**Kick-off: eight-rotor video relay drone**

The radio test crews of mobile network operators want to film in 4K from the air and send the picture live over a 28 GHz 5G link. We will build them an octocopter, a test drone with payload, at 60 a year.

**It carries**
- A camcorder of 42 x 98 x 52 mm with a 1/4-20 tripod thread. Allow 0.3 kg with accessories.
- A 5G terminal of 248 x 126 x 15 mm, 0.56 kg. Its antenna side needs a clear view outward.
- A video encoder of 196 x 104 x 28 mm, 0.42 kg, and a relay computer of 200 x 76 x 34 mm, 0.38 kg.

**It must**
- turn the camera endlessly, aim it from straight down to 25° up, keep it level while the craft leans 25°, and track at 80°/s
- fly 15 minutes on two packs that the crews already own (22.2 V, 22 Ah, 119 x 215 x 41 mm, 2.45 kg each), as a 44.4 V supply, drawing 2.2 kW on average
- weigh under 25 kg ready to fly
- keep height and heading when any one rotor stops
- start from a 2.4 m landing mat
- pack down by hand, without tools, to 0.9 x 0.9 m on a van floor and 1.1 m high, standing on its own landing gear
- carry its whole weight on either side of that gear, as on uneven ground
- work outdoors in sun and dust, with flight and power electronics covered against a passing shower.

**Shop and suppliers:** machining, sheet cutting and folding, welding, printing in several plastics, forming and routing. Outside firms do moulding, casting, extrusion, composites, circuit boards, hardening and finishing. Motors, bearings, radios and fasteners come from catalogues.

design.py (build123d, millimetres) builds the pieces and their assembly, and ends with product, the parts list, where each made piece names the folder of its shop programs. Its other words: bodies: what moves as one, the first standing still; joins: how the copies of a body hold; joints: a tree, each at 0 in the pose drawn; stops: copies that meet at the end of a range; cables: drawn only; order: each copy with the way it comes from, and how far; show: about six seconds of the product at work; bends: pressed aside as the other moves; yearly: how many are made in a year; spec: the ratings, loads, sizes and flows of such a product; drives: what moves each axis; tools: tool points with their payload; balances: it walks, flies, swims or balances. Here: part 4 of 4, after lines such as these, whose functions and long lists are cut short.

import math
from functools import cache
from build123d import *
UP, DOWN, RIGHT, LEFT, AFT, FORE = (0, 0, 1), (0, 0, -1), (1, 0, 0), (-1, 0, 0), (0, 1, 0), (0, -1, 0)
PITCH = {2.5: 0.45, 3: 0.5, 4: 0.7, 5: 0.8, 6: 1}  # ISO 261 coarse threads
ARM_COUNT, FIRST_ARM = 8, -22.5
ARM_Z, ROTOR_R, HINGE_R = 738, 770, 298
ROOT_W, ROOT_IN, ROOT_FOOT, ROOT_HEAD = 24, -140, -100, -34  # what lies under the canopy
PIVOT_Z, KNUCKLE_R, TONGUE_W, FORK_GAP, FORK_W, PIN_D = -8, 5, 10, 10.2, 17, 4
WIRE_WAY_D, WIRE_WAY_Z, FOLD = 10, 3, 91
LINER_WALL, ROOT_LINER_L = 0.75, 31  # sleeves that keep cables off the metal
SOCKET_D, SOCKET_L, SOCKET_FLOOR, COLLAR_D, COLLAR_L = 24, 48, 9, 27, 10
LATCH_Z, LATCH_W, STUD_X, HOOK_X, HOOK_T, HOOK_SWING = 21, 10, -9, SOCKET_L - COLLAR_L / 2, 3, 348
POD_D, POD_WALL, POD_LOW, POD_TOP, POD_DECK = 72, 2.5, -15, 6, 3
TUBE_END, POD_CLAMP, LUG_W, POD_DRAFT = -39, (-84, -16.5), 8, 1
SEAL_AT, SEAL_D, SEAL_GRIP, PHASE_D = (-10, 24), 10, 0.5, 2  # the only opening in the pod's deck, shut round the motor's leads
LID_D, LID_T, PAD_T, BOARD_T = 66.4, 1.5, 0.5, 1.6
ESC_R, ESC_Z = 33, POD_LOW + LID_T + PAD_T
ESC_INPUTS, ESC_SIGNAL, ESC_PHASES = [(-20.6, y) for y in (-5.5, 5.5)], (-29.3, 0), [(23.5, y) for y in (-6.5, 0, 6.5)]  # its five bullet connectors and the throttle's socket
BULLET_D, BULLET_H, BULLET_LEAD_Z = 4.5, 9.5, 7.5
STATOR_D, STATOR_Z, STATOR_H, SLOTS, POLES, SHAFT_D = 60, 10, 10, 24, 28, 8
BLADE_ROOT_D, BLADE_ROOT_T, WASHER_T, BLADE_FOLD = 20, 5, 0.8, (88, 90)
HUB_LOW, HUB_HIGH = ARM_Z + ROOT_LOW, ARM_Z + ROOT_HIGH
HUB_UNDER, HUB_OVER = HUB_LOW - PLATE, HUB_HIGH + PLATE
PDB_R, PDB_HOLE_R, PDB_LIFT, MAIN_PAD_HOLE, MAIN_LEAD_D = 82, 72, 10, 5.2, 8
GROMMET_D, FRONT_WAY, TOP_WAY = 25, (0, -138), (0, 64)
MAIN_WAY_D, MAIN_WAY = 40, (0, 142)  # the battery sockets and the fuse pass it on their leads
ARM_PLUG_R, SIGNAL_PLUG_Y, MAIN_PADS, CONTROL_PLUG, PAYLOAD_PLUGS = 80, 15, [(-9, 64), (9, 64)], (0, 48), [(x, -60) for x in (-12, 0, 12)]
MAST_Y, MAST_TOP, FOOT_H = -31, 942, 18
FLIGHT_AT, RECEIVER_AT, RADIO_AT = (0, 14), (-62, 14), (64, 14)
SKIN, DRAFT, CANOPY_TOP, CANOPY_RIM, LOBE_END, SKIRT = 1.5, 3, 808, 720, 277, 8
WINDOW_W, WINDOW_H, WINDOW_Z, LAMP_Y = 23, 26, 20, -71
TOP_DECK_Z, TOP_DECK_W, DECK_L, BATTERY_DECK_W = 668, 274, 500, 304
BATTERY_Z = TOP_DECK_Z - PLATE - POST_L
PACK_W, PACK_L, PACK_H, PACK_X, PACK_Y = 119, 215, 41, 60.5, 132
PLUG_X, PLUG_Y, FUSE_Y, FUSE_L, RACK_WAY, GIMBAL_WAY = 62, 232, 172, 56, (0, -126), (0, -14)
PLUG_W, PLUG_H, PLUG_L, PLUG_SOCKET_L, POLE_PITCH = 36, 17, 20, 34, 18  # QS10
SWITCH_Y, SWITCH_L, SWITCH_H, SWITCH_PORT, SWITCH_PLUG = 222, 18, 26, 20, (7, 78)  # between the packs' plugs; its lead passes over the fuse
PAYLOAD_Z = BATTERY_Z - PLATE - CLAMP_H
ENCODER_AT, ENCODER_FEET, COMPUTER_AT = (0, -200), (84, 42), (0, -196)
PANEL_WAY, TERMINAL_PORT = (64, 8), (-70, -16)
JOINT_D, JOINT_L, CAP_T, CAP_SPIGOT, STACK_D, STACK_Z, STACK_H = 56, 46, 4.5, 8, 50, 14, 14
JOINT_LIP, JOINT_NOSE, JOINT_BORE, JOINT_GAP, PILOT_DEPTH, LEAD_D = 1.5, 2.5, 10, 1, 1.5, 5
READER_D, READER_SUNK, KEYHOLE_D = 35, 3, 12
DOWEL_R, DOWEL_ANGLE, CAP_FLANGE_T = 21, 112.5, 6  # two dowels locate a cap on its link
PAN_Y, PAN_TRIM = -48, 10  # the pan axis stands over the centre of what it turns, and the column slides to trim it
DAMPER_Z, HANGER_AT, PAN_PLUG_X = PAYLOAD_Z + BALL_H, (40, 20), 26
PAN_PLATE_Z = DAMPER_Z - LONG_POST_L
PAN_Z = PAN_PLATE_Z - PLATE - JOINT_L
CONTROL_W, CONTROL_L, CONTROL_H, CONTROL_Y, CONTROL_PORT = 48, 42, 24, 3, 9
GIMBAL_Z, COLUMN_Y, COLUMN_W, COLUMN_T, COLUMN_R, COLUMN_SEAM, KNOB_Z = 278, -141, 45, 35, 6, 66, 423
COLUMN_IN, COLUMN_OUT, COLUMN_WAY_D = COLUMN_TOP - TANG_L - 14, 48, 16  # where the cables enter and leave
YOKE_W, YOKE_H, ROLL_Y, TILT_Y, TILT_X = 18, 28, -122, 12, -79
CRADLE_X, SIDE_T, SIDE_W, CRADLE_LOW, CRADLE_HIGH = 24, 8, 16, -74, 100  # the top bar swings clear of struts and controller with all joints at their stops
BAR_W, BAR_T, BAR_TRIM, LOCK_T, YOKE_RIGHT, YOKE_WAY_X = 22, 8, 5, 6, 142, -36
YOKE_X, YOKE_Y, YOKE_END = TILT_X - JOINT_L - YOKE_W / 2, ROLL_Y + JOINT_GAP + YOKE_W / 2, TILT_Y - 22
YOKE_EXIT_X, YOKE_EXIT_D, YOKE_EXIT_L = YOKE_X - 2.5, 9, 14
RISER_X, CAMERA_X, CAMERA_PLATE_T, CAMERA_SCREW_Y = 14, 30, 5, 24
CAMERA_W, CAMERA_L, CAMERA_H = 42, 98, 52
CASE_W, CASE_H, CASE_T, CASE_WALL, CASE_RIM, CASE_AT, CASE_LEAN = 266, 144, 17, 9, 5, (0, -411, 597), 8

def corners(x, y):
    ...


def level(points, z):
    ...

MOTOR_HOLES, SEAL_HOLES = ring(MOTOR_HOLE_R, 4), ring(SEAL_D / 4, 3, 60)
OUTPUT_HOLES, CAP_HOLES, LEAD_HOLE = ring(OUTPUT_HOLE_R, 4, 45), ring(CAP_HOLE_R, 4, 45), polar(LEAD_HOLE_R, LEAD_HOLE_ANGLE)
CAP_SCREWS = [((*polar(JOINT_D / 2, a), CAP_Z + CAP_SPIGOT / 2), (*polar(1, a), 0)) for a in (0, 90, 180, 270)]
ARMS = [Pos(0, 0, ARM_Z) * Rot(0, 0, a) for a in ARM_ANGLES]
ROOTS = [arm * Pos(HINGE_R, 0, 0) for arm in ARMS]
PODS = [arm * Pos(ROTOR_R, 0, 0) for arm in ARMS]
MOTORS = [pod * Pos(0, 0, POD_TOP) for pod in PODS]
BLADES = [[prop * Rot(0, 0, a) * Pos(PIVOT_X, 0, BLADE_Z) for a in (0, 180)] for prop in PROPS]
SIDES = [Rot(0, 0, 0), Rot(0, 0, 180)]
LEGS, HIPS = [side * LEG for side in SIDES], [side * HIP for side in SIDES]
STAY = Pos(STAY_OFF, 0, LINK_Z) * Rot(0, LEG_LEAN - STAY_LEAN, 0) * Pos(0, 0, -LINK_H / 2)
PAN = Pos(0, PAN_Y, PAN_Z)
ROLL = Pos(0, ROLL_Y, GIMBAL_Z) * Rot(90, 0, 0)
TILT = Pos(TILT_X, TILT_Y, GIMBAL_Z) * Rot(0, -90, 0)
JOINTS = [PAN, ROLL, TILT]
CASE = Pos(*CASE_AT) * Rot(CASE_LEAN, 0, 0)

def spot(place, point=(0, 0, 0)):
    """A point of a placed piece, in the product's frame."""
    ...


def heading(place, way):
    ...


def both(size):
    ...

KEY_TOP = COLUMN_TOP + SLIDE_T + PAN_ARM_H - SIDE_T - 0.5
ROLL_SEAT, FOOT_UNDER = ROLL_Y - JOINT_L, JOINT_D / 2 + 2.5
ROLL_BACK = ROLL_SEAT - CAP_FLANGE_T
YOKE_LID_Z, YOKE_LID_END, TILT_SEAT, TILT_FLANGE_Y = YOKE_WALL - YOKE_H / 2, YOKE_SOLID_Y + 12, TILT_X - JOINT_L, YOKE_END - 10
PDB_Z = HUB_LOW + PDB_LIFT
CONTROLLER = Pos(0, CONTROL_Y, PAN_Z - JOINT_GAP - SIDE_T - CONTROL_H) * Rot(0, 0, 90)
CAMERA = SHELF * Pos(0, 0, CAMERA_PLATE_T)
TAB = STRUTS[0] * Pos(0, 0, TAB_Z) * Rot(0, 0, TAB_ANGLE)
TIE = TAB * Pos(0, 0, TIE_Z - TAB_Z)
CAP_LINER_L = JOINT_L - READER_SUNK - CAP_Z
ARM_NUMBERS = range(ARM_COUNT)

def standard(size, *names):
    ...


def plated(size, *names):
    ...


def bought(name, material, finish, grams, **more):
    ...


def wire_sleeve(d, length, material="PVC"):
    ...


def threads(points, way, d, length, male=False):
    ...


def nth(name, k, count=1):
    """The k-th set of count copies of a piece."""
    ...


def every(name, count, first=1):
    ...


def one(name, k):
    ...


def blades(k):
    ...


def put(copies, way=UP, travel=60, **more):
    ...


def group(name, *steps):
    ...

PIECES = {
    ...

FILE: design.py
    "Relay computer": bought("fanless relay computer, 12 V 10 W", "aluminium case", "black plastic", 380),
    "Video encoder": bought("4K video encoder, 12 V 15 W", "aluminium case", "#232325 plastic", 420, threads=threads(level(corners(*ENCODER_FEET), 0), UP, 3, 8)),
    "Video converter": bought("HDMI to coax video converter with inertial sensor, 5 V 2 W", "ABS", "black plastic", 35),
    "Camera": bought("4K camcorder, 5 V 4 W", "PC-ABS", "#e9eaf0 plastic", 190, threads=threads([(0, CAMERA_SCREW_Y, 0)], UP, 6.35, 7)),
    "Terminal": bought("28 GHz 5G tablet terminal, 12 V 10 W", "PC-ABS", "#e3e5dc plastic", 560),
    "Hinge bush": bought("wrapped composite bush 4 x 5.5 x 4", "mild steel strip with sintered bronze and PTFE lining", "tin-plated steel", 0.34),
    "Root wire sleeve": wire_sleeve(WIRE_WAY_D, ROOT_LINER_L, "nylon"), "Socket wire sleeve": wire_sleeve(WIRE_WAY_D, SOCKET_FLOOR),
    "Cap wire sleeve": wire_sleeve(LEAD_D, CAP_LINER_L), "Shaft wire sleeve": wire_sleeve(JOINT_BORE, SIDE_T - PILOT_DEPTH),

    "Flange wire sleeve": wire_sleeve(LEAD_D + 1, CAP_FLANGE_T), "Axis wire sleeve": wire_sleeve(KEYHOLE_D, CAP_FLANGE_T), "Yoke wire sleeve": wire_sleeve(YOKE_EXIT_D, YOKE_EXIT_L),
    "Blade washer": bought("ptfe washer 8.2 x 16 x 0.8", "PTFE", "white plastic", 0.3),
    "Blade spring": bought("disc spring DIN 2093 C, 16 x 8.2 x 0.4, 154 N", "spring steel 51CrV4", "phosphated, dark grey", 0.47, flexible=True),
    "Compression limiter": bought("headed knurled compression limiter for M3, 5.5 x 3", "brass", "brass", 0.6),
    "Grommet": bought("rubber grommet for a 25 mm hole, 25 x 19, 1.5 mm panel", "rubber", "black rubber", 3, flexible=True),
    "Main grommet": bought("rubber grommet for a 40 mm hole, 40 x 32, 1.5 mm panel", "rubber", "black rubber", 6, flexible=True),
    "Column grommet": bought("rubber grommet for a 16 mm hole, 16 x 12, 1.5 mm panel", "rubber", "black rubber", 1.2, flexible=True),
    "Yoke grommet": bought("rubber grommet for a 10 mm hole, 10 x 7, 1.5 mm panel", "rubber", "black rubber", 0.6, flexible=True),
    "Socket tie": bought("cable tie 3.6 x 140, nylon, 180 N", "pa66", "black plastic", 0.7, flexible=True),
    "Cable tie": bought("cable tie 3.6 x 140, nylon, 180 N", "pa66", "black plastic", 0.7, flexible=True),
    "Board standoff": bought("hexagon standoff M3 x 10, female-female, 5.5 across flats, brass", "brass", "brass", 1.76, threads=threads([(0, 0, 0)], UP, 3, 5) + threads([(0, 0, PDB_LIFT)], DOWN, 3, 5)),
    "Hook screw": bought("shoulder screw 4 x 6, M3, 10.9", "alloy steel 10.9", "zinc steel", 1.7, threads=threads([(0, 0, -1.5)], DOWN, 3, 5.5, True)),
    "Thumb screw": bought("knurled thumb screw M4 x 20, with collar, head 16 x 9.5", "stainless steel 303", "blackened steel", 9.3, threads=threads([(0, 0, 0)], DOWN, 4, 20, True)),
    "Turret screw": bought("knurled thumb screw M4 x 10, with collar, head 16 x 9.5", "stainless steel 303", "blackened steel", 8.5, threads=threads([(0, 0, 0)], DOWN, 4, 10, True)),
    "Column knob": bought("star knob 32, M6x20 stud, DIN 6336", "zinc steel", "black plastic", 16.3, threads=threads([(0, 0, 0)], DOWN, 6, 20, True)),
    "Tripod screw": bought("tripod screw 1/4-20 x 10", "stainless steel 303", "stainless steel", 8, threads=threads([(0, 0, 0)], DOWN, 6.35, 10, True)),
    **standard("BEARING 6805", "Output bearing inner", "Output bearing outer"),
    **standard("BEARING 6803", "Rear bearing inner", "Rear bearing outer"),
    **standard("BEARING 6800", "Idler bearing inner", "Idler bearing outer"),
    **standard("DIN6799 3.2", "Pin clip"),
    **standard("ISO2338 3x10", "Stop pin", "Cap dowel"),
    **standard("ROD M4x20", "Latch stud"),  # class 10.9
    **standard("DIN137 M4", "Hook wave washer"),
    **plated("TAPPING 2.9x6.5", "Socket cross screw"),
    **plated("ISO10511 M3", "Pod clamp nut", "Tee nut", "Strut clamp nut"),
    **plated("TAPPING 2.9x13", "Lid screw", "Case screw"),
    **plated("ISO4762 M2.5x8", "Collar screw"),
    **plated("ISO4762 M3x10", "Propeller screw"),
    **plated("ISO4762 M3x12", "Output screw", "Joint screw", "Controller screw"),
    **plated("ISO4762 M3x14", "Pod clamp screw", "Tee screw", "Strut clamp screw"),
    **plated("ISO4762 M3x30", "Strut screw"),
    **plated("ISO4762 M3x50", "Rail bolt"),
    **plated("ISO4762 M4x16", "Boom clamp screw"),
    **plated("ISO7380 M3x4", "Socket peg screw"),
    **plated("ISO7380 M3x6", "Board screw"),
    **plated("ISO7380 M3x8", "Motor screw", "Pod peg screw", "Hub screw", "Rail end screw", "Encoder screw", "Cheek screw", "Pan plate screw", "Cap screw"),
    **plated("ISO7380 M3x10", "Blade screw"),
    **plated("ISO7380 M4x10", "Upper plate screw", "Deck screw", "Brace screw", "Gimbal post screw", "Shelf screw", "Boom cheek screw", "Knuckle screw", "Anchor screw", "Short post screw"),
    **plated("ISO7380 M4x12", "Mount screw", "Riser screw"),
    **plated("ISO7380 M4x16", "Bar screw", "Hanger screw"),
    **plated("ISO7380 M4x25", "Lever screw"),
    **plated("ISO7380 M5x12", "Pillar screw"),
}


def motor_parts(k):
    return [one(n, k) for n in ("Motor base", "Motor stator", "Motor windings")] + nth("Motor bearing", k, 2), [one(n, k) for n in ("Motor bell", "Motor magnets", "Motor snap ring")]


def stop_pins(j):
    """The pan joint has none."""
    return [one("Stop pin", j - 1)] if j else []


def joint_fixed(j):
    return [one(n, j) for n in ("Joint housing", "Joint cap", "Cap wire sleeve", "Flange wire sleeve", "Gimbal stator", "Output bearing outer", "Rear bearing outer", "Encoder reader")] + nth("Gimbal windings", j, 2) + nth("Cap screw", j, 4) + stop_pins(j)


def joint_moving(j):
    return [one(n, j) for n in ("Joint shaft", "Gimbal rotor", "Output bearing inner", "Rear bearing inner", "Encoder ring", "Shaft wire sleeve")] + nth("Output screw", j, 4)


BODIES = {
    "airframe": ["Lower hub plate-1"],
    "pan": joint_moving(0) + every("Controller screw", 2) + ["Slip ring rotor-1", "Pan arm-1", "Gimbal controller-1"],
    "column": joint_fixed(1) + nth("Joint screw", 0, 4) + nth("Cap dowel", 0, 2) + ["Pan slide-1", "Gimbal column-1", "Column foot-1", "Column grommet-1", "Column knob-1", "Axis wire sleeve-1"],
    "slide lock": ["Lock lever-1", "Lever screw-1"],
    "roll": joint_moving(1) + joint_fixed(2) + nth("Joint screw", 1, 4) + nth("Cap dowel", 1, 2) + ["Gimbal yoke-1", "Yoke lid-1", "Yoke grommet-1", "Yoke wire sleeve-1", "Axis wire sleeve-2", "Idler bearing outer-1", "Idler cover-1"],
    "tilt": joint_moving(2) + [c for n in ("Cradle side", "Cradle bar", "Bar screw", "Riser screw", "Shelf screw") for c in every(n, 2)] + every("Lock lever", 2, 2) + every("Thumb screw", 2) + every("Post", 2, 11)
    + nth("Output screw", 3, 4) + ["Idler bearing inner-1", "Idler pin-1", "Camera plate-1", "Camera-1", "Tripod screw-1", "Video converter-1"],
}
AXES = [
    {"name": "gimbal pan", "type": "hinge", "on": "airframe", "moves": "pan", "at": spot(PAN), "axis": UP},
    {"name": "gimbal roll", "type": "hinge", "on": "column", "moves": "roll", "at": spot(ROLL), "axis": AFT, "range": [-30, 30]},
    {"name": "gimbal tilt", "type": "hinge", "on": "roll", "moves": "tilt", "at": spot(TILT), "axis": RIGHT, "range": [-90, 30]},
]
DRIVES = [{"joint": axis["name"], "by": [one("Gimbal stator", j), one("Gimbal rotor", j)], "rated": 0.42, "peak": 0.8, "speed": 90, "brake": False} for j, axis in enumerate(AXES)]
AXES += [
    {"name": "pan balance", "type": "slide", "on": "pan", "moves": "column", "at": (0, COLUMN_Y, GIMBAL_Z + KEY_TOP), "axis": AFT, "range": [-PAN_TRIM, PAN_TRIM], "after": {"balance lock": 180}, "holds_by": ["Lock lever-1", "Pan arm-1"]},
    {"name": "balance lock", "type": "screw", "on": "column", "moves": "slide lock", "at": (0, COLUMN_Y, PAN_Z), "axis": UP, "pitch": PITCH[4], "range": [0, 16 * 360], "comes_out": True},
]
STOPS = [{"joint": "pan balance", "at": end, "between": ["Lever screw-1", "Pan arm-1"]} for end in (-PAN_TRIM, PAN_TRIM)]
JOINS = [
    ["Damping pad-1", "Upper hub plate-1", "glue"], ["Flight controller-1", "Damping pad-1", "glue"], ["Receiver-1", "Upper hub plate-1", "glue"], ["Telemetry radio-1", "Upper hub plate-1", "glue"],
    ["Mast-1", "Mast foot-1", "glue"], ["Mast-1", "Mast foot-2", "glue"], ["GNSS antenna-1", "Mast foot-2", "glue"], ["Status lamp-1", "Canopy-1", "glue"], ["Relay computer-1", "Battery deck-1", "glue"],
    ["Pan lead connector-1", "Pan plate-1", "glue"], ["Slip ring body-1", "Pan plate-1", "glue"], ["Slip ring rotor-1", "Joint shaft-1", "glue"], ["Video converter-1", "Camera plate-1", "glue"],
    ["Idler bearing outer-1", "Gimbal yoke-1", "glue"], ["Idler cover-1", "Gimbal yoke-1", "glue"], ["Yoke lid-1", "Gimbal yoke-1", "glue"], ["Column foot-1", "Gimbal column-1", "glue"],
    ["Shaft wire sleeve-1", "Pan arm-1", "glue"], ["Shaft wire sleeve-2", "Gimbal yoke-1", "glue"], ["Shaft wire sleeve-3", "Cradle side-1", "glue"],
    ["Belly cover-1", "Lower hub plate-1", "glue"], ["Window pane-1", "Turret-1", "glue"], ["Battery pad-1", "Top deck-1", "glue"], ["Battery pad-2", "Battery stop-1", "glue"],
    ["Battery mat-1", "Battery deck-1", "glue"], ["Yoke wire sleeve-1", "Gimbal yoke-1", "glue"], ["Axis wire sleeve-1", "Column foot-1", "glue"], ["Axis wire sleeve-2", "Gimbal yoke-1", "glue"],
    *[[sleeve, link, "glue"] for sleeve, link in zip(every("Flange wire sleeve", 3), ("Pan plate-1", "Column foot-1", "Gimbal yoke-1"))],
    *[[dowel, one("Joint cap", j), "press"] for j in (1, 2) for dowel in nth("Cap dowel", j - 1, 2)],
    *[[strap, held, "tie"] for strap, to in (("Battery strap-1", "Battery deck-1"), ("Battery end strap-1", "Battery stop-1")) for held in every("Battery", 2) + [to]],
    ["Antenna clamp-1", "Leg strut-1", "clamp"], ["Telemetry antenna-1", "Antenna clamp-1", "glue"], ["Boom-1", "Boom head-1", "glue"],
    ["Cable tie-1", "Leg strut-1", "tie"], ["Main fuse-1", "Top deck-1", "glue"], ["Safety switch-1", "Top deck-1", "glue"], ["Stop pin-1", "Joint housing-2", "glue"], ["Stop pin-2", "Joint housing-3", "glue"],
]

for k in ARM_NUMBERS:
    n, root = k + 1, ROOTS[k]
    BODIES[f"arm {n}"] = ([one(p, k) for p in ("Arm socket", "Socket wire sleeve", "Hook screw", "Hook wave washer", "Arm tube", "Socket peg screw", "Motor pod", "Lead seal", "Pod clamp screw", "Pod clamp nut", "Pod peg screw", "Lamp lens", "Pod lid", "Thermal pad", "Speed controller")]
                          + nth("Hinge bush", k, 2) + nth("Collar screw", k, 2) + nth("Lid screw", k, 4) + nth("Compression limiter", k, 4) + nth("Motor screw", k, 4) + nth("Bullet connector", k, 5) + motor_parts(k)[0])
    BODIES[f"hook {n}"], BODIES[f"lever {n}"] = [one("Latch hook", k)], [one("Latch lever", k)]
    BODIES[f"propeller {n}"] = motor_parts(k)[1] + [one("Propeller hub", k), one("Hub top", k)] + nth("Propeller screw", k, 2) + nth("Blade screw", k, 2) + nth("Blade washer", k, 4) + nth("Blade spring", k, 2)
    AXES += [
        {"name": f"latch lever {n}", "type": "screw", "on": "airframe", "moves": f"lever {n}", "at": spot(root, (STUD_X, 0, LATCH_Z)), "axis": UP, "pitch": PITCH[4], "range": [0, 13 * 360], "comes_out": True},
        {"name": f"arm fold {n}", "type": "hinge", "on": "airframe", "moves": f"arm {n}", "at": spot(root, (0, 0, PIVOT_Z)), "axis": heading(root, AFT), "range": [0, FOLD],
         "after": {f"latch lever {n}": 720, f"latch hook {n}": 180}, "holds_by": [one("Latch lever", k), one("Latch hook", k)]},
        {"name": f"latch hook {n}", "type": "hinge", "on": f"arm {n}", "moves": f"hook {n}", "at": spot(root, (HOOK_X, 0, LATCH_Z)), "axis": UP, "range": [0, HOOK_SWING],
         "after": {f"latch lever {n}": 720}, "holds_by": [one("Latch lever", k), one("Latch hook", k)]},
        {"name": f"rotor {n}", "type": "hinge", "on": f"arm {n}", "moves": f"propeller {n}", "at": spot(MOTORS[k]), "axis": DOWN if k % 2 else UP},
    ]
    DRIVES.append({"joint": f"rotor {n}", "by": [one("Motor stator", k), one("Motor bell", k)], "rated": 0.9, "peak": 1.5, "speed": 31800, "brake": False})
    STOPS.append({"joint": f"arm fold {n}", "at": FOLD, "between": [one("Arm socket", k), one("Root block", k)]})
    for side, copy, place, washer in zip("ab", blades(k), BLADES[k], nth("Blade washer", k, 4)):
        BODIES[f"blade {n}{side}"] = [copy]
        AXES.append({"name": f"blade fold {n}{side}", "type": "hinge", "on": f"propeller {n}", "moves": f"blade {n}{side}", "at": spot(place), "axis": UP, "range": [-BLADE_FOLD[k % 2], BLADE_FOLD[1 - k % 2]], "holds_by": [washer, copy]})
    JOINS += [[one("Arm tube", k), one("Arm socket", k), "clamp"], [one("Arm tube", k), one("Motor pod", k), "clamp"], [one("Lamp lens", k), one("Motor pod", k), "glue"], [one("Pin clip", k), one("Hinge pin", k), "snap"],
              [one("Root wire sleeve", k), one("Root block", k), "glue"], [one("Socket wire sleeve", k), one("Arm socket", k), "glue"], *[[bush, one("Arm socket", k), "press"] for bush in nth("Hinge bush", k, 2)],
              *[[one("Belly pad", k), other, "glue"] for other in (one("Root block", k), "Belly cover-1")],
              [one("Drag plug", k), one("Root block", k), "glue"], [one("Lead seal", k), one("Motor pod", k), "press"], *[[limiter, one("Motor pod", k), "press"] for limiter in nth("Compression limiter", k, 4)],
              *[[bullet, one("Speed controller", k), "solder"] for bullet in nth("Bullet connector", k, 5)]]

# Housings and caps are warmed to take their bearings
for j in range(len(JOINTS)):
    JOINS += [[one(a, j), one(b, j), how] for a, b, how in (("Gimbal stator", "Joint housing", "glue"), ("Gimbal rotor", "Joint shaft", "glue"), ("Encoder ring", "Joint shaft", "glue"), ("Encoder reader", "Joint cap", "glue"), ("Cap wire sleeve", "Joint cap", "glue"),
              ("Output bearing outer", "Joint housing", "press"), ("Output bearing inner", "Joint shaft", "press"), ("Rear bearing outer", "Joint cap", "press"), ("Rear bearing inner", "Joint shaft", "press"))]

for s in range(len(SIDES)):
    JOINS += [[one("Leg stay", s), one("Leg mount", s), "glue"], [one("Leg stay", s), one("Cross link", s), "glue"], [one("Red sleeve", s), one("Skid", s), "press"], [one("Blue sleeve", s), one("Skid", s), "press"],
              [one("Battery socket", s), "Top deck-1", "glue"], [one("Battery plug", s), one("Battery socket", s), "press"], [one("Boom hanger", s), "Boom-1", "clamp"],
              *[[end, one("Skid", s), "glue"] for end in nth("Skid end", s, 2)], *[[rail, one("Rail end", s), "glue"] for rail in every("Rail", 2)],
              *[[clamp, one("Rail", s), "glue"] for clamp in nth("Rail clamp", s, 2)], *[[tie, held, "tie"] for tie in nth("Socket tie", s, 2) for held in (one("Battery socket", s), "Top deck-1")]]
    for i in (2 * s, 2 * s + 1):
        JOINS += [[one("Leg strut", i), one("Strut socket", i), "glue"], [one("Leg strut", i), one("Cross link", s), "glue"], [one("Leg strut", i), one("Skid tee", i), "glue"], [one("Skid", s), one("Skid tee", i), "clamp"]]


def arm_steps(k):
    """The leads are drawn through the arm and plugged into the speed controller while that hangs under its open pod."""
    out, left, right = (heading(ROOTS[k], way) for way in (RIGHT, AFT, FORE))
    bushes = nth("Hinge bush", k, 2)
    return [
        group(f"drive {k + 1}", put(one("Motor pod", k)), put(nth("Compression limiter", k, 4), DOWN), put(sum(motor_parts(k), [])), put(nth("Motor screw", k, 4), DOWN), put(one("Lead seal", k), DOWN),
              put(one("Lamp lens", k), out), put(one("Pod clamp nut", k), left)),
        group(f"controller {k + 1}", put(one("Speed controller", k)), put(nth("Bullet connector", k, 5))),
        group(f"socket {k + 1}", put(one("Arm socket", k)), put(bushes[0], right), put(bushes[1], left), put(one("Socket wire sleeve", k), out)),
        group(f"arm {k + 1}", put(one("Root block", k)), put([one("Root wire sleeve", k), one("Drag plug", k)], out), put(one("Latch stud", k)), put(f"@socket {k + 1}", out), put(one("Hinge pin", k), left),
              put(one("Pin clip", k), DOWN, 12), put(one("Arm tube", k), out), put(one("Socket peg screw", k), DOWN), put(nth("Collar screw", k, 2)),
              put(f"@drive {k + 1}", out, 100), put(one("Pod peg screw", k), DOWN), put(one("Pod clamp screw", k), right),
              put(f"@controller {k + 1}", DOWN), put(one("Thermal pad", k), DOWN), put(one("Pod lid", k), DOWN), put(nth("Lid screw", k, 4), DOWN),
              put(one("Latch hook", k)), put(one("Hook wave washer", k)), put(one("Hook screw", k)), put(one("Belly pad", k), DOWN)),
        put(f"@arm {k + 1}"), put(nth("Hub screw", k, 4), DOWN),
    ]


def propeller_steps(k):
    washers = nth("Blade washer", k, 4)
    return [put(copies) for copies in (one("Propeller hub", k), nth("Propeller screw", k, 2), nth("Blade spring", k, 2), washers[:2], blades(k), washers[2:], one("Hub top", k), nth("Blade screw", k, 2))]


def joint_steps(j):
    rear = heading(JOINTS[j], UP)
    return [
        group(f"joint {j + 1}", put(one("Joint housing", j)), put([one("Output bearing inner", j), one("Output bearing outer", j)], rear), put(one("Joint shaft", j), rear),
              put([one("Gimbal stator", j), one("Gimbal rotor", j)] + nth("Gimbal windings", j, 2), rear), put([one("Rear bearing inner", j), one("Rear bearing outer", j)], rear), put(one("Joint cap", j), rear),
              *[put(copy, heading(JOINTS[j], way)) for copy, (_, way) in zip(nth("Cap screw", j, 4), CAP_SCREWS)],
              put(one("Cap wire sleeve", j), rear), put([one("Encoder ring", j), one("Encoder reader", j)], rear), *[put(pin, heading(JOINTS[j], DOWN)) for pin in stop_pins(j)],
              *([put(nth("Cap dowel", j - 1, 2), rear)] if j else [])),
    ]


def leg_steps(s):
    down, fore, aft = (heading(LEGS[s], way) for way in (DOWN, FORE, AFT))
    sockets, cheeks, clamp_screws, clamp_nuts = nth("Strut socket", s, 2), [f"@cheek {2 * s + i}" for i in (1, 2)], nth("Strut clamp screw", s, 2), nth("Strut clamp nut", s, 2)
    screws = [nth("Cheek screw", 2 * s + i, 2) + nth("Strut screw", 2 * s + i, 4) + nth("Brace screw", 2 * s + i, 3) for i in (0, 1)]
    tab = [put("Antenna clamp-1", down, 220), put("Strut clamp screw-5", heading(TAB, FORE), 20), put("Strut clamp nut-5", heading(TAB, AFT), 20), put("Telemetry antenna-1", heading(TAB, FORE), 20),
           put("Cable tie-1", in_place="tied")]
    return [
        *[group(f"cheek {i + 1}", put(one("Leg cheek", i)), put(one("Leg anchor", i), outside), put(one("Anchor screw", i), inside)) for i, outside, inside in ((2 * s, fore, aft), (2 * s + 1, aft, fore))],
        group(f"leg {s + 1}", put(cheeks[0]), put([one("Leg mount", s), sockets[0], *nth("Long post", s, 3)], aft), put(nth("Spacer", s + 2, 4), aft), put(screws[0], fore), put(sockets[1], aft), put(cheeks[1], aft), put(screws[1], aft),
              put(nth("Leg strut", s, 2), down), put(one("Socket cross screw", 2 * s), fore), put(one("Socket cross screw", 2 * s + 1), aft),
              put(one("Cross link", s), down, 250), put(one("Leg stay", s), heading(LEGS[s] * STAY, DOWN), 400), *(tab if s == 0 else []), put(nth("Skid tee", s, 2), down),
              put(clamp_screws, fore, 20), put(clamp_nuts, aft, 20), put(one("Skid", s), AFT, 350), put(nth("Tee screw", s, 4), heading(LEGS[s], UP), 20), put(nth("Tee nut", s, 4), down, 20),
              put(one("Red sleeve", s), FORE, 150), put(one("Blue sleeve", s), AFT, 150), put(one("Skid end", 2 * s), AFT), put(one("Skid end", 2 * s + 1), FORE)),
    ]


CASE_BACK, CASE_FRONT = heading(CASE, AFT), heading(CASE, FORE)
ORDER = [
    put("Lower hub plate-1"), put(["Grommet-1", "Main grommet-1"], UP, 20), put("Belly cover-1", DOWN), put(every("Spacer", 8) + every("Board standoff", 4)), put(every("Hub screw", 8, 33) + every("Board screw", 4), DOWN),
    put("Distribution board-1"), put(every("Board screw", 4, 5)),
    *[step for k in ARM_NUMBERS for step in arm_steps(k)],
    group("avionics", put("Upper hub plate-1"), put("Grommet-3", UP, 20), put(every("Canopy post", 4) + ["Mast foot-1"]), put(every("Upper plate screw", 5), DOWN), put(["Damping pad-1", "Receiver-1", "Telemetry radio-1"]),
          put("Flight controller-1"), put("Mast-1"), put("Mast foot-2"), put("GNSS antenna-1")),
    put("@avionics"), put(every("Hub screw", 40, 41)),
    *[step for s in range(len(SIDES)) for step in leg_steps(s)],
    *[step for j in range(len(JOINTS)) for step in joint_steps(j)],
    group("column", put("Gimbal column-1"), put("Column grommet-1", AFT, 20), put("Column foot-1", DOWN)),
    group("gimbal", put("Gimbal yoke-1"), put("Yoke lid-1", DOWN), put("Yoke grommet-1", DOWN, 20), put("Yoke wire sleeve-1", AFT), put("Shaft wire sleeve-2", FORE), put("@joint 2", FORE), put(nth("Output screw", 1, 4), AFT),
          put("@joint 3", RIGHT), put(nth("Joint screw", 1, 4) + ["Flange wire sleeve-3", "Axis wire sleeve-2"], LEFT), put("Cradle side-1", RIGHT), put(nth("Output screw", 2, 4) + ["Shaft wire sleeve-3"], RIGHT),
          put(["Idler bearing inner-1", "Idler bearing outer-1"], RIGHT), put("Idler cover-1", RIGHT), put("Idler pin-1", LEFT), put("Cradle side-2", LEFT), put(nth("Output screw", 3, 4), LEFT),
          put("Cradle bar-2"), put(every("Bar screw", 2)), put("Cradle bar-1", DOWN), put(every("Lock lever", 2, 2), DOWN), put(every("Thumb screw", 2), DOWN), put(every("Post", 2, 11), AFT), put(every("Riser screw", 2), DOWN),
          put("Camera plate-1", AFT, 120), put(every("Shelf screw", 2)), put("Video converter-1"), put("Camera-1", AFT, 120), put("Tripod screw-1", DOWN), put("@column", FORE), put(nth("Joint screw", 0, 4) + ["Flange wire sleeve-2", "Axis wire sleeve-1"], FORE)),
    group("pan arm", put("Pan arm-1"), put(["Gimbal controller-1", "Pan slide-1"], DOWN), put(every("Controller screw", 2) + ["Lock lever-1"]), put("Lever screw-1")),
    group("pan drive", put("Pan plate-1"), put("@joint 1", DOWN), put(every("Pan plate screw", 4) + ["Flange wire sleeve-1"]), put(["Slip ring body-1", "Slip ring rotor-1"]), put(every("Long post", 4, 7) + ["Pan lead connector-1"]),
          put(every("Gimbal post screw", 4, 5), DOWN), put("@pan arm", DOWN), put(nth("Output screw", 0, 4) + ["Shaft wire sleeve-1"], DOWN)),
    group("rails", put("Rail end-2"), put(every("Rail", 2), RIGHT), put(["Rail clamp-1", "Rail clamp-4"], RIGHT, 360), put(["Rail clamp-2", "Rail clamp-3"], RIGHT, 80), put("Rail end-1", RIGHT)),
    group("battery deck", put("Battery deck-1"), put(["Grommet-5", "Battery mat-1"], UP, 20), put(every("Post", 10)), put(every("Deck screw", 10, 11), DOWN), put(every("Short post", 4), DOWN), put(every("Short post screw", 4))),
    group("top deck", put("Top deck-1"), put("Grommet-4", UP, 20), put(every("Pillar", 4)), put(every("Pillar screw", 4, 5) + ["Battery pad-1"], DOWN), put(every("Battery socket", 2) + ["Main fuse-1", "Safety switch-1"]),
          put(every("Socket tie", 4), in_place="tied")),
    group("rack", put("Payload deck-1"), put(every("Damper ball", 8) + ["Grommet-2"], UP, 20), put("Damper plate-1"), put("@pan drive", DOWN, 150), put(every("Gimbal post screw", 4)),
          put("Video encoder-1"), put(every("Encoder screw", 4), DOWN), put("@leg 1", RIGHT, 200), put("@leg 2", LEFT, 200), put(every("Mount screw", 8)), put("@rails"), put(every("Rail end screw", 4), DOWN, 20),
          put("@battery deck"), put(every("Rail bolt", 8)), put(every("Boom hanger", 2), DOWN, 20), put(every("Hanger screw", 4), DOWN, 20),
          put("Relay computer-1"), put(["Front panel-1", "Battery stop-1"]), put("Battery pad-2", AFT, 20), put("@top deck"), put(every("Deck screw", 10))),
    group("turret", put("Turret-1"), put("Window pane-1", FORE, 20)),
    put("@rack", DOWN), put(every("Pillar screw", 4)), put("Canopy-1", UP, 300), put(["Status lamp-1", "Turret gasket-1"], UP, 200), put("@turret", UP, 200), put(every("Turret screw", 4)),
    put(every("Latch lever", ARM_COUNT)), put("@gimbal", DOWN, 100), put("Column knob-1", LEFT),
    group("terminal", put("Terminal back-1"), put("Terminal knuckle-1", CASE_BACK), put(every("Knuckle screw", 2), CASE_FRONT), put("Terminal-1", CASE_FRONT), put("Terminal case-1", CASE_FRONT),
          put("Boom cheek-1", LEFT), put("Boom head-1", RIGHT), put(every("Boom cheek screw", 4), LEFT), put("Boom cheek-2", RIGHT), put(every("Boom cheek screw", 4, 5), RIGHT), put("Boom-1", AFT), put(every("Case screw", 8), CASE_BACK, 20)),
    put("@terminal", FORE, 160), put(every("Boom clamp screw", 2), RIGHT),
    put(every("Battery", 2), AFT, 260), put("Battery end strap-1", in_place="tied"), put("Battery strap-1", in_place="tied"), put(every("Battery plug", 2), AFT),
    *[step for k in ARM_NUMBERS for step in propeller_steps(k)],
]


def run(body, place, corners, radius):
    """A cable's points on one body: straights between the corners, which are rounded."""
    points = [Vector(spot(place, p)) for p in corners]
    ways = [(b - a).normalized() for a, b in zip(points, points[1:])]
    rows = [(points[0], ways[0])]
    for corner, before, after in zip(points[1:], ways, ways[1:]):
        back = radius * math.tan(math.radians(before.get_angle(after) / 2))
        rows += [(corner - before * back, before), (corner + after * back, after)]
    rows.append((points[-1], ways[-1]))
    return [[body, [round(v, 2) for v in p], [round(v, 3) for v in way]] for k, (p, way) in enumerate(rows) if k == 0 or (p - rows[k - 1][0]).length > 1]


def cable(d, finish, *runs):
    """Each run is a body, a frame and the corners in it; a fourth entry is a tighter bend."""
    return {"d": d, "finish": finish, "through": [row for body, place, corners, *bend in runs for row in run(body, place, corners, bend[0] if bend else 3.5 * d)]}


def fixed(d, finish, *corners):
    return cable(d, finish, ("airframe", Pos(), corners))


def arm_cables(k):
    """The supply and throttle leads have plugs at both ends, and those at the pod pass the hinge's sleeves. A hump in the hub pays out the 19 mm that folding takes.
    The motor's leads go round the pod, so that the speed controller comes out 30 mm to be unplugged."""
    arm, plug_z, lead_z, tube_end = f"arm {k + 1}", PDB_Z + BOARD_T + 2.5 - ARM_Z, ESC_Z + BOARD_T + BULLET_LEAD_Z, ROTOR_R + TUBE_END
    supply = [[(tube_end - 3, 0.8 * y, lead_z), (tube_end + 8, y, lead_z), (ROTOR_R + x - BULLET_D / 2, y, lead_z)] for x, y in ESC_INPUTS]
    throttle = [(tube_end - 8, 0, 0.5), (ROTOR_R + ESC_SIGNAL[0], 0, 0.5), (ROTOR_R + ESC_SIGNAL[0], 0, ESC_Z + BOARD_T + 4)]
    leads = [(3, RED, -2.5, (-1.7, 2), supply[0]), (3, JET, 2.5, (1.7, 2), supply[1]), (1.6, GREY, SIGNAL_PLUG_Y, (0, 5), throttle)]
    sealed = [(SEAL_AT[0] + x, SEAL_AT[1] + y) for x, y in SEAL_HOLES[1:] + SEAL_HOLES[:1]]
    phases = [cable(PHASE_D, JET, (arm, PODS[k], [(*way, POD_TOP + STATOR_Z - 3), (*way, lead_z), (way[0] + max(y, 0), y, lead_z), (x - BULLET_D / 2, y, lead_z)], 3 * PHASE_D)) for way, (x, y) in zip(sealed, ESC_PHASES)]
    return [cable(d, finish, ("airframe", ARMS[k], [(ARM_PLUG_R, plug_y, plug_z), (97, plug_y, plug_z), (122, (plug_y + y) / 2, z + 19), (147, y, z - 9), (215, y, z - 9), (255, y, z), (HINGE_R + ROOT_HEAD, y, z)]),
                  (arm, ARMS[k], [(HINGE_R + SOCKET_FLOOR, y, z), (tube_end - 60, y, z), *end])) for d, finish, plug_y, (y, z), end in leads] + phases


def heavy(finish, *corners):
    return cable(MAIN_LEAD_D, finish, ("airframe", Pos(), corners, 3 * MAIN_LEAD_D))


def pack_cables(s, pad):
    """A pack's two leads to its plug, its socket's outer pole to the distribution board, and its inner pole to the fuse that links the packs."""
    x, z, pack_end, socket_end, top = s * PLUG_X, TOP_DECK_Z + PLUG_H / 2, PACK_Y + PACK_L / 2, PLUG_Y - PLUG_SOCKET_L, PDB_Z + 27
    inner, outer = x - s * POLE_PITCH / 2, x + s * POLE_PITCH / 2
    leads = [heavy(finish, (x + dx, pack_end, BATTERY_Z + 8), (x + dx, pack_end + 40, BATTERY_Z + 8), (x + dx, pack_end + 40, z), (x + dx, PLUG_Y + PLUG_L, z)) for dx, finish in zip(both(POLE_PITCH), (JET, RED))]
    return leads + [heavy(RED if s > 0 else JET, (outer, socket_end, z), (outer, MAIN_WAY[1], z), (pad[0], MAIN_WAY[1], z), (pad[0], MAIN_WAY[1], top), (*pad, top), (*pad, PDB_Z + BOARD_T)),
                    heavy(RED, (inner, socket_end, z), (inner, FUSE_Y, z), (s * FUSE_L / 2, FUSE_Y, z))]


def down_the_rack(plug, x, *rest):
    """From a plug on the distribution board through the grommets of the hub and the top deck."""
    way_y = FRONT_WAY[1]
    return fixed(3.5, JET, (*plug, PDB_Z + BOARD_T + 7), (*plug, PDB_Z + 24), (plug[0] + 7 * (plug[0] == 0), way_y + 26, PDB_Z + 24), (x, way_y, PDB_Z + 24), (x, way_y, TOP_DECK_Z - 8), *rest)


def to_slip_ring(x):
    """Along the payload deck, under the front rail, through the deck's grommet and into the slip ring."""
    low, high, over = PAYLOAD_Z + 2.5, PAYLOAD_Z + 8, PAN_PLATE_Z + 49
    return (x, -60, low), (x, -40, high), (x, GIMBAL_WAY[1] + 2, high), (x, GIMBAL_WAY[1] + 2, over), (x, PAN_Y + 2, over), (x, PAN_Y + 2, PAN_PLATE_Z + 34)


def from_controller(side, port_y, x, y, *rest):
    """From a socket of the gimbal controller in a loop that lets the column slide, down the column and out at its foot."""
    way_in, way_out, wide = GIMBAL_Z + COLUMN_IN - y, GIMBAL_Z + COLUMN_OUT + y, side * (50 + port_y / 2)
    return (("pan", Pos(), [(side * (CONTROL_W / 2 - 4), CONTROL_Y + port_y, CONTROL_Z), (wide, CONTROL_Y + port_y, CONTROL_Z), (wide, PAN_Y - 10, CONTROL_Z)]),
            ("column", Pos(), [(x + side * 20, -100, way_in), (x, -100, way_in), (x, COLUMN_Y - y, way_in), (x, COLUMN_Y - y, way_out), (x, ROLL_BACK - 14, way_out), *rest]))


RED, JET, GREY = "#b3201c rubber", "black rubber", "#8d9299 rubber"
FLIGHT_Z, ENCODER_Z, CONTROL_Z, CONVERTER_Z = HUB_OVER + 15, PAYLOAD_Z + 15.5, spot(CONTROLLER)[2] + CONTROL_H / 2, spot(CAMERA)[2] + 19
PAN_LEAD, ROLL_LEAD, TILT_LEAD = (spot(joint, (*LEAD_HOLE, STACK_Z + STACK_H + 4)) for joint in JOINTS)

# The electrics
# 44.4 V rail: two 22.2 V packs in series through a 175 A fuse and their 180 A anti-spark plugs, which are the isolator; 6 AWG throughout, to a distribution board that is laid out for the peak.
#   Rotor motors 1 to 8: each has its speed controller in the pod (25 A peak), fed through a 30 A fuse of its own by a 16 AWG pair, and a throttle lead; three phase wires to the windings. All are plugged.
#   A short in one arm opens that arm's fuse within 2 ms, and the other seven fly on.
#   They are sensorless, have no brakes, and report volts and current on the throttle lead (two-way DShot).
#   There is no stop button: the radio's kill switch stops the throttle pulses, and the controllers switch off.
#   Safety switch, between the packs' plugs: a bus switch on the distribution board breaks all eight throttle lines from power-up until a press, and again after the next.
#   The board senses the motors' current and ignores a press while one runs. It feeds the switch's lamp from the flight controller's 12 V
#   only while the lines are dead, so that a short in the switch's lead can't pull that rail down in flight.
#   Gimbal controller, on the pan arm: through a 7.5 A fuse and the slip ring (four 2 A ways a pole); 100 W with all three motors at rated torque, 330 W at their peak of 4.8 A and 23 V.
#   Its commands come from the receiver's second S.Bus port, through the slip ring. Roll and tilt motors and encoders, and the camera with its inertial sensor, plug into it.
#   Pan motor and encoder: gimbal controller, back up through the slip ring (three 2 A ways a phase) and the connector on the pan plate.
#   A gimbal motor's phases and its encoder's wires are drawn as one lead
# 12 V rails: two fused converters on the distribution board, 5 A each, so that no payload can pull the flight controller down.
#   One feeds the flight controller (its lead also carries the eight throttle lines) and runs on down to 14 V; one the relay computer, the encoder and, through that, the terminal.
# 5 V rails: the flight controller's (1 A) for receiver, telemetry radio, GNSS and status lamp; the gimbal controller's (1.5 A) for camera and video converter.
CABLES = [
    *[lead for k in ARM_NUMBERS for lead in arm_cables(k)],
    *[lead for s, pad in zip((-1, 1), MAIN_PADS) for lead in pack_cables(s, pad)],
    fixed(2.5, GREY, (0, SWITCH_Y - SWITCH_L / 2 + 4, TOP_DECK_Z + SWITCH_PORT), (*MAIN_WAY, TOP_DECK_Z + SWITCH_PORT), (*MAIN_WAY, PDB_Z + BOARD_T + 2.5),
          (SWITCH_PLUG[0], MAIN_WAY[1] - 22, PDB_Z + BOARD_T + 2.5), (*SWITCH_PLUG, PDB_Z + BOARD_T + 2.5)),  # safety switch, past the spacer behind the board
    fixed(4, GREY, (0, FLIGHT_AT[1] + 28, FLIGHT_Z), (*TOP_WAY, FLIGHT_Z), (*TOP_WAY, HUB_HIGH - 4), (*CONTROL_PLUG, PDB_Z + 12), (*CONTROL_PLUG, PDB_Z + BOARD_T + 4)),
    fixed(2.5, GREY, (-13, FLIGHT_AT[1] + 28, FLIGHT_Z), (-13, 60, FLIGHT_Z), (RECEIVER_AT[0], 60, HUB_OVER + 6.5), (RECEIVER_AT[0], RECEIVER_AT[1] + 19, HUB_OVER + 6.5)),
    fixed(2.5, GREY, (13, FLIGHT_AT[1] + 28, FLIGHT_Z), (13, 60, FLIGHT_Z), (RADIO_AT[0] - 7, 60, HUB_OVER + 7), (RADIO_AT[0] - 7, RADIO_AT[1] + 24, HUB_OVER + 7)),
    fixed(2.5, JET, (13, FLIGHT_AT[1] - 28, FLIGHT_Z), (13, MAST_Y, FLIGHT_Z), (13, MAST_Y, MAST_TOP)),
    fixed(2.5, GREY, (-13, FLIGHT_AT[1] - 28, FLIGHT_Z), (-13, -42, FLIGHT_Z), (0, -52, CANOPY_TOP), (0, -52, CANOPY_TOP + 18), (0, LAMP_Y + 2, CANOPY_TOP + 18)),
    down_the_rack(PAYLOAD_PLUGS[0], -5, (-40, -135, BATTERY_Z + 26), (-40, -138, BATTERY_Z + PANEL_WAY[1]), (-40, COMPUTER_AT[1] + 34, BATTERY_Z + PANEL_WAY[1])),
    down_the_rack(PAYLOAD_PLUGS[1], 0, (0, RACK_WAY[1] + 3, BATTERY_Z + 10), (0, RACK_WAY[1] + 3, PAYLOAD_Z + 2.5), *to_slip_ring(0)),

    fixed(2.5, GREY, (RECEIVER_AT[0], RECEIVER_AT[1] - 19, HUB_OVER + 6.5), (RECEIVER_AT[0], -70, HUB_OVER + 6.5), (-41, -108, HUB_OVER + 6.5), (-35, -122, HUB_HIGH - 20), (-4, FRONT_WAY[1] - 5, HUB_HIGH - 20),
          (-4, FRONT_WAY[1] - 5, TOP_DECK_Z - 14), (-4, RACK_WAY[1], BATTERY_Z + 8), (-4, RACK_WAY[1], PAYLOAD_Z + 2.5), *to_slip_ring(-4)),  # the gimbal's commands
    down_the_rack(PAYLOAD_PLUGS[2], 5, (5, RACK_WAY[1], BATTERY_Z + 10), (5, RACK_WAY[1], ENCODER_Z), (40, RACK_WAY[1], ENCODER_Z), (40, ENCODER_AT[1] + 48, ENCODER_Z)),
    cable(2, JET, ("airframe", Pos(), [(RADIO_AT[0], RADIO_AT[1] - 24, HUB_OVER + 7), (RADIO_AT[0], -70, HUB_OVER + 7), (37, -110, HUB_OVER + 7), (31, -122, HUB_HIGH - 20), (4, FRONT_WAY[1] - 5, HUB_HIGH - 20),
                                       (4, FRONT_WAY[1] - 5, TOP_DECK_Z + 14), (60, -110, TOP_DECK_Z + 3), (157, -108, TOP_DECK_Z + 3), (162, -108, BATTERY_Z + 5), (218, -128, PAYLOAD_Z + 3),
                                       (212, -110, PAYLOAD_Z - 30), *[spot(TIE, p) for p in ((17, 16, 110), (17, 16, 62), (11, 0, 14), (11, 0, -14))], spot(TAB, (26, -4, 40)), spot(TAB, (26, -4, 4))])),  # aerial lead
    cable(4.5, GREY, ("airframe", Pos(), [(PANEL_WAY[0], COMPUTER_AT[1] - 34, BATTERY_Z + PANEL_WAY[1]), (PANEL_WAY[0], -272, BATTERY_Z + PANEL_WAY[1]), (82, -287, 580), (105, -282, 542), (138, -262, 523), (166, -240, 541),
                                          (156, -228, 580), (128, -228, PAYLOAD_Z + 17), (94, -228, PAYLOAD_Z + 17)], 30)),  # network loop
    fixed(4, GREY, (TERMINAL_PORT[0], ENCODER_AT[1] - 48, ENCODER_Z), (TERMINAL_PORT[0], -268, ENCODER_Z), *[spot(CASE, (TERMINAL_PORT[0], CASE_T + y, TERMINAL_PORT[1])) for y in (14, -4)]),
    fixed(2.5, JET, (64, ENCODER_AT[1] + 48, ENCODER_Z), (64, -128, ENCODER_Z), (64, -112, PAYLOAD_Z + 2.5), (4, -112, PAYLOAD_Z + 2.5), *to_slip_ring(4)),  # video
    cable(3, JET, ("airframe", Pos(0, PAN_Y, PAN_PLATE_Z), [(0, -4, 34), (0, -4, 47), (PAN_PLUG_X, -28, 47), (PAN_PLUG_X, -28, 4.5), (PAN_PLUG_X, -6, 4.5)])),
    fixed(3, JET, (PAN_PLUG_X, PAN_Y + 6, PAN_PLATE_Z + 4.5), (PAN_PLUG_X, PAN_Y + 32, PAN_PLATE_Z + 4.5), (PAN_PLUG_X, PAN_Y + 32, PAN_PLATE_Z + 28), (*PAN_LEAD[:2], PAN_PLATE_Z + 28), PAN_LEAD),
    cable(3.5, JET, ("pan", Pos(), [(0, PAN_Y, PAN_PLATE_Z - 12.5), (0, PAN_Y, CONTROL_Z - 10), (44, PAN_Y, CONTROL_Z - 10), (44, CONTROL_Y - CONTROL_PORT, CONTROL_Z), (CONTROL_W / 2 - 4, CONTROL_Y - CONTROL_PORT, CONTROL_Z)])),
    cable(2.5, JET, *from_controller(1, CONTROL_PORT, 2, 1, (ROLL_LEAD[0], ROLL_BACK - 14, ROLL_LEAD[2]), ROLL_LEAD)),
    cable(2.5, JET, *from_controller(-1, CONTROL_PORT, -2, 1, (-10, ROLL_BACK - 14, GIMBAL_Z - 30), (-10, ROLL_BACK - 11, GIMBAL_Z - 88), (-10, ROLL_BACK + 9, GIMBAL_Z - 88), (-16, ROLL_BACK + 27, GIMBAL_Z - 66)),
          ("roll", Pos(0, 0, GIMBAL_Z), [(YOKE_WAY_X, YOKE_Y - 12, -38), (YOKE_WAY_X, YOKE_Y, -24), (YOKE_WAY_X, YOKE_Y, 6), (YOKE_X + 42, YOKE_Y, 6), (YOKE_X, YOKE_Y + 42, 6), (YOKE_EXIT_X, YOKE_END - 26, 2),
                                         (YOKE_EXIT_X, YOKE_END + 4, 2), (YOKE_X - 7, TILT_LEAD[1], TILT_LEAD[2] - GIMBAL_Z), (*TILT_LEAD[:2], TILT_LEAD[2] - GIMBAL_Z)])),
    cable(2.5, JET, *from_controller(-1, -CONTROL_PORT, 0, -2, (0, ROLL_BACK - 14, GIMBAL_Z), (0, ROLL_SEAT, GIMBAL_Z)),
          ("roll", Pos(0, 0, GIMBAL_Z), [(0, ROLL_Y, 0), (0, YOKE_Y + 4, 0), (-26, YOKE_Y + 4, 0), (YOKE_X + 42, YOKE_Y + 2, 0), (YOKE_X, YOKE_Y + 42, 0), (YOKE_EXIT_X, YOKE_END - 26, -1.5),
                                         (YOKE_EXIT_X, YOKE_END + 4, -1.5), (YOKE_X - 5, TILT_Y, 0), (TILT_SEAT, TILT_Y, 0)]),
          ("tilt", Pos(), [(TILT_X, TILT_Y, GIMBAL_Z), (TILT_X + 25, TILT_Y, GIMBAL_Z), (-20, TILT_Y - 66, CONVERTER_Z), (CAMERA_X - 10, TILT_Y - 66, CONVERTER_Z), (CAMERA_X - 10, TILT_Y - 46, CONVERTER_Z)])),
    cable(3, JET, ("tilt", CAMERA, [(10, -46, 19), (10, -63, 19), (36, -63, 19), (36, 5, 19), (CAMERA_W / 2 - 4, 5, 19)])),
]


def spin(degrees):
    return {f"rotor {k + 1}": degrees for k in ARM_NUMBERS}


product = {
    "name": "Octocopter video relay drone",
    "yearly": 60,
    "pieces": PIECES,
    "bodies": BODIES,
    "joins": JOINS,
    "cables": CABLES,
    "joints": AXES,
    "stops": STOPS,
    "bends": [[one("Drag plug", k), one("Arm socket", k)] for k in ARM_NUMBERS],
    "drives": DRIVES,
    "tools": [{"on": "Camera plate-1", "at": spot(CAMERA, (0, 0, 10)), "payload_kg": 0.3}],
    "balances": True,
    "order": ORDER,
    "show": [
        {"move": spin(360), "seconds": 1},
        {"move": {**spin(1440), "gimbal pan": 60, "gimbal tilt": -70}, "seconds": 1.5, "steady": True},
        {"move": {**spin(2520), "gimbal pan": -60, "gimbal roll": 20, "gimbal tilt": -30}, "seconds": 1.5, "steady": True},
        {"move": {**spin(3240), "gimbal pan": -20, "gimbal roll": -20, "gimbal tilt": 20}, "seconds": 1, "steady": True},
        {"move": {**spin(3600), "gimbal pan": 0, "gimbal roll": 0, "gimbal tilt": 0}, "seconds": 1},
    ],
    "spec": {"grams": 18000, "volts": 44.4, "watts": 2200, "run_hours": 0.25, "use": "outdoor"},
}
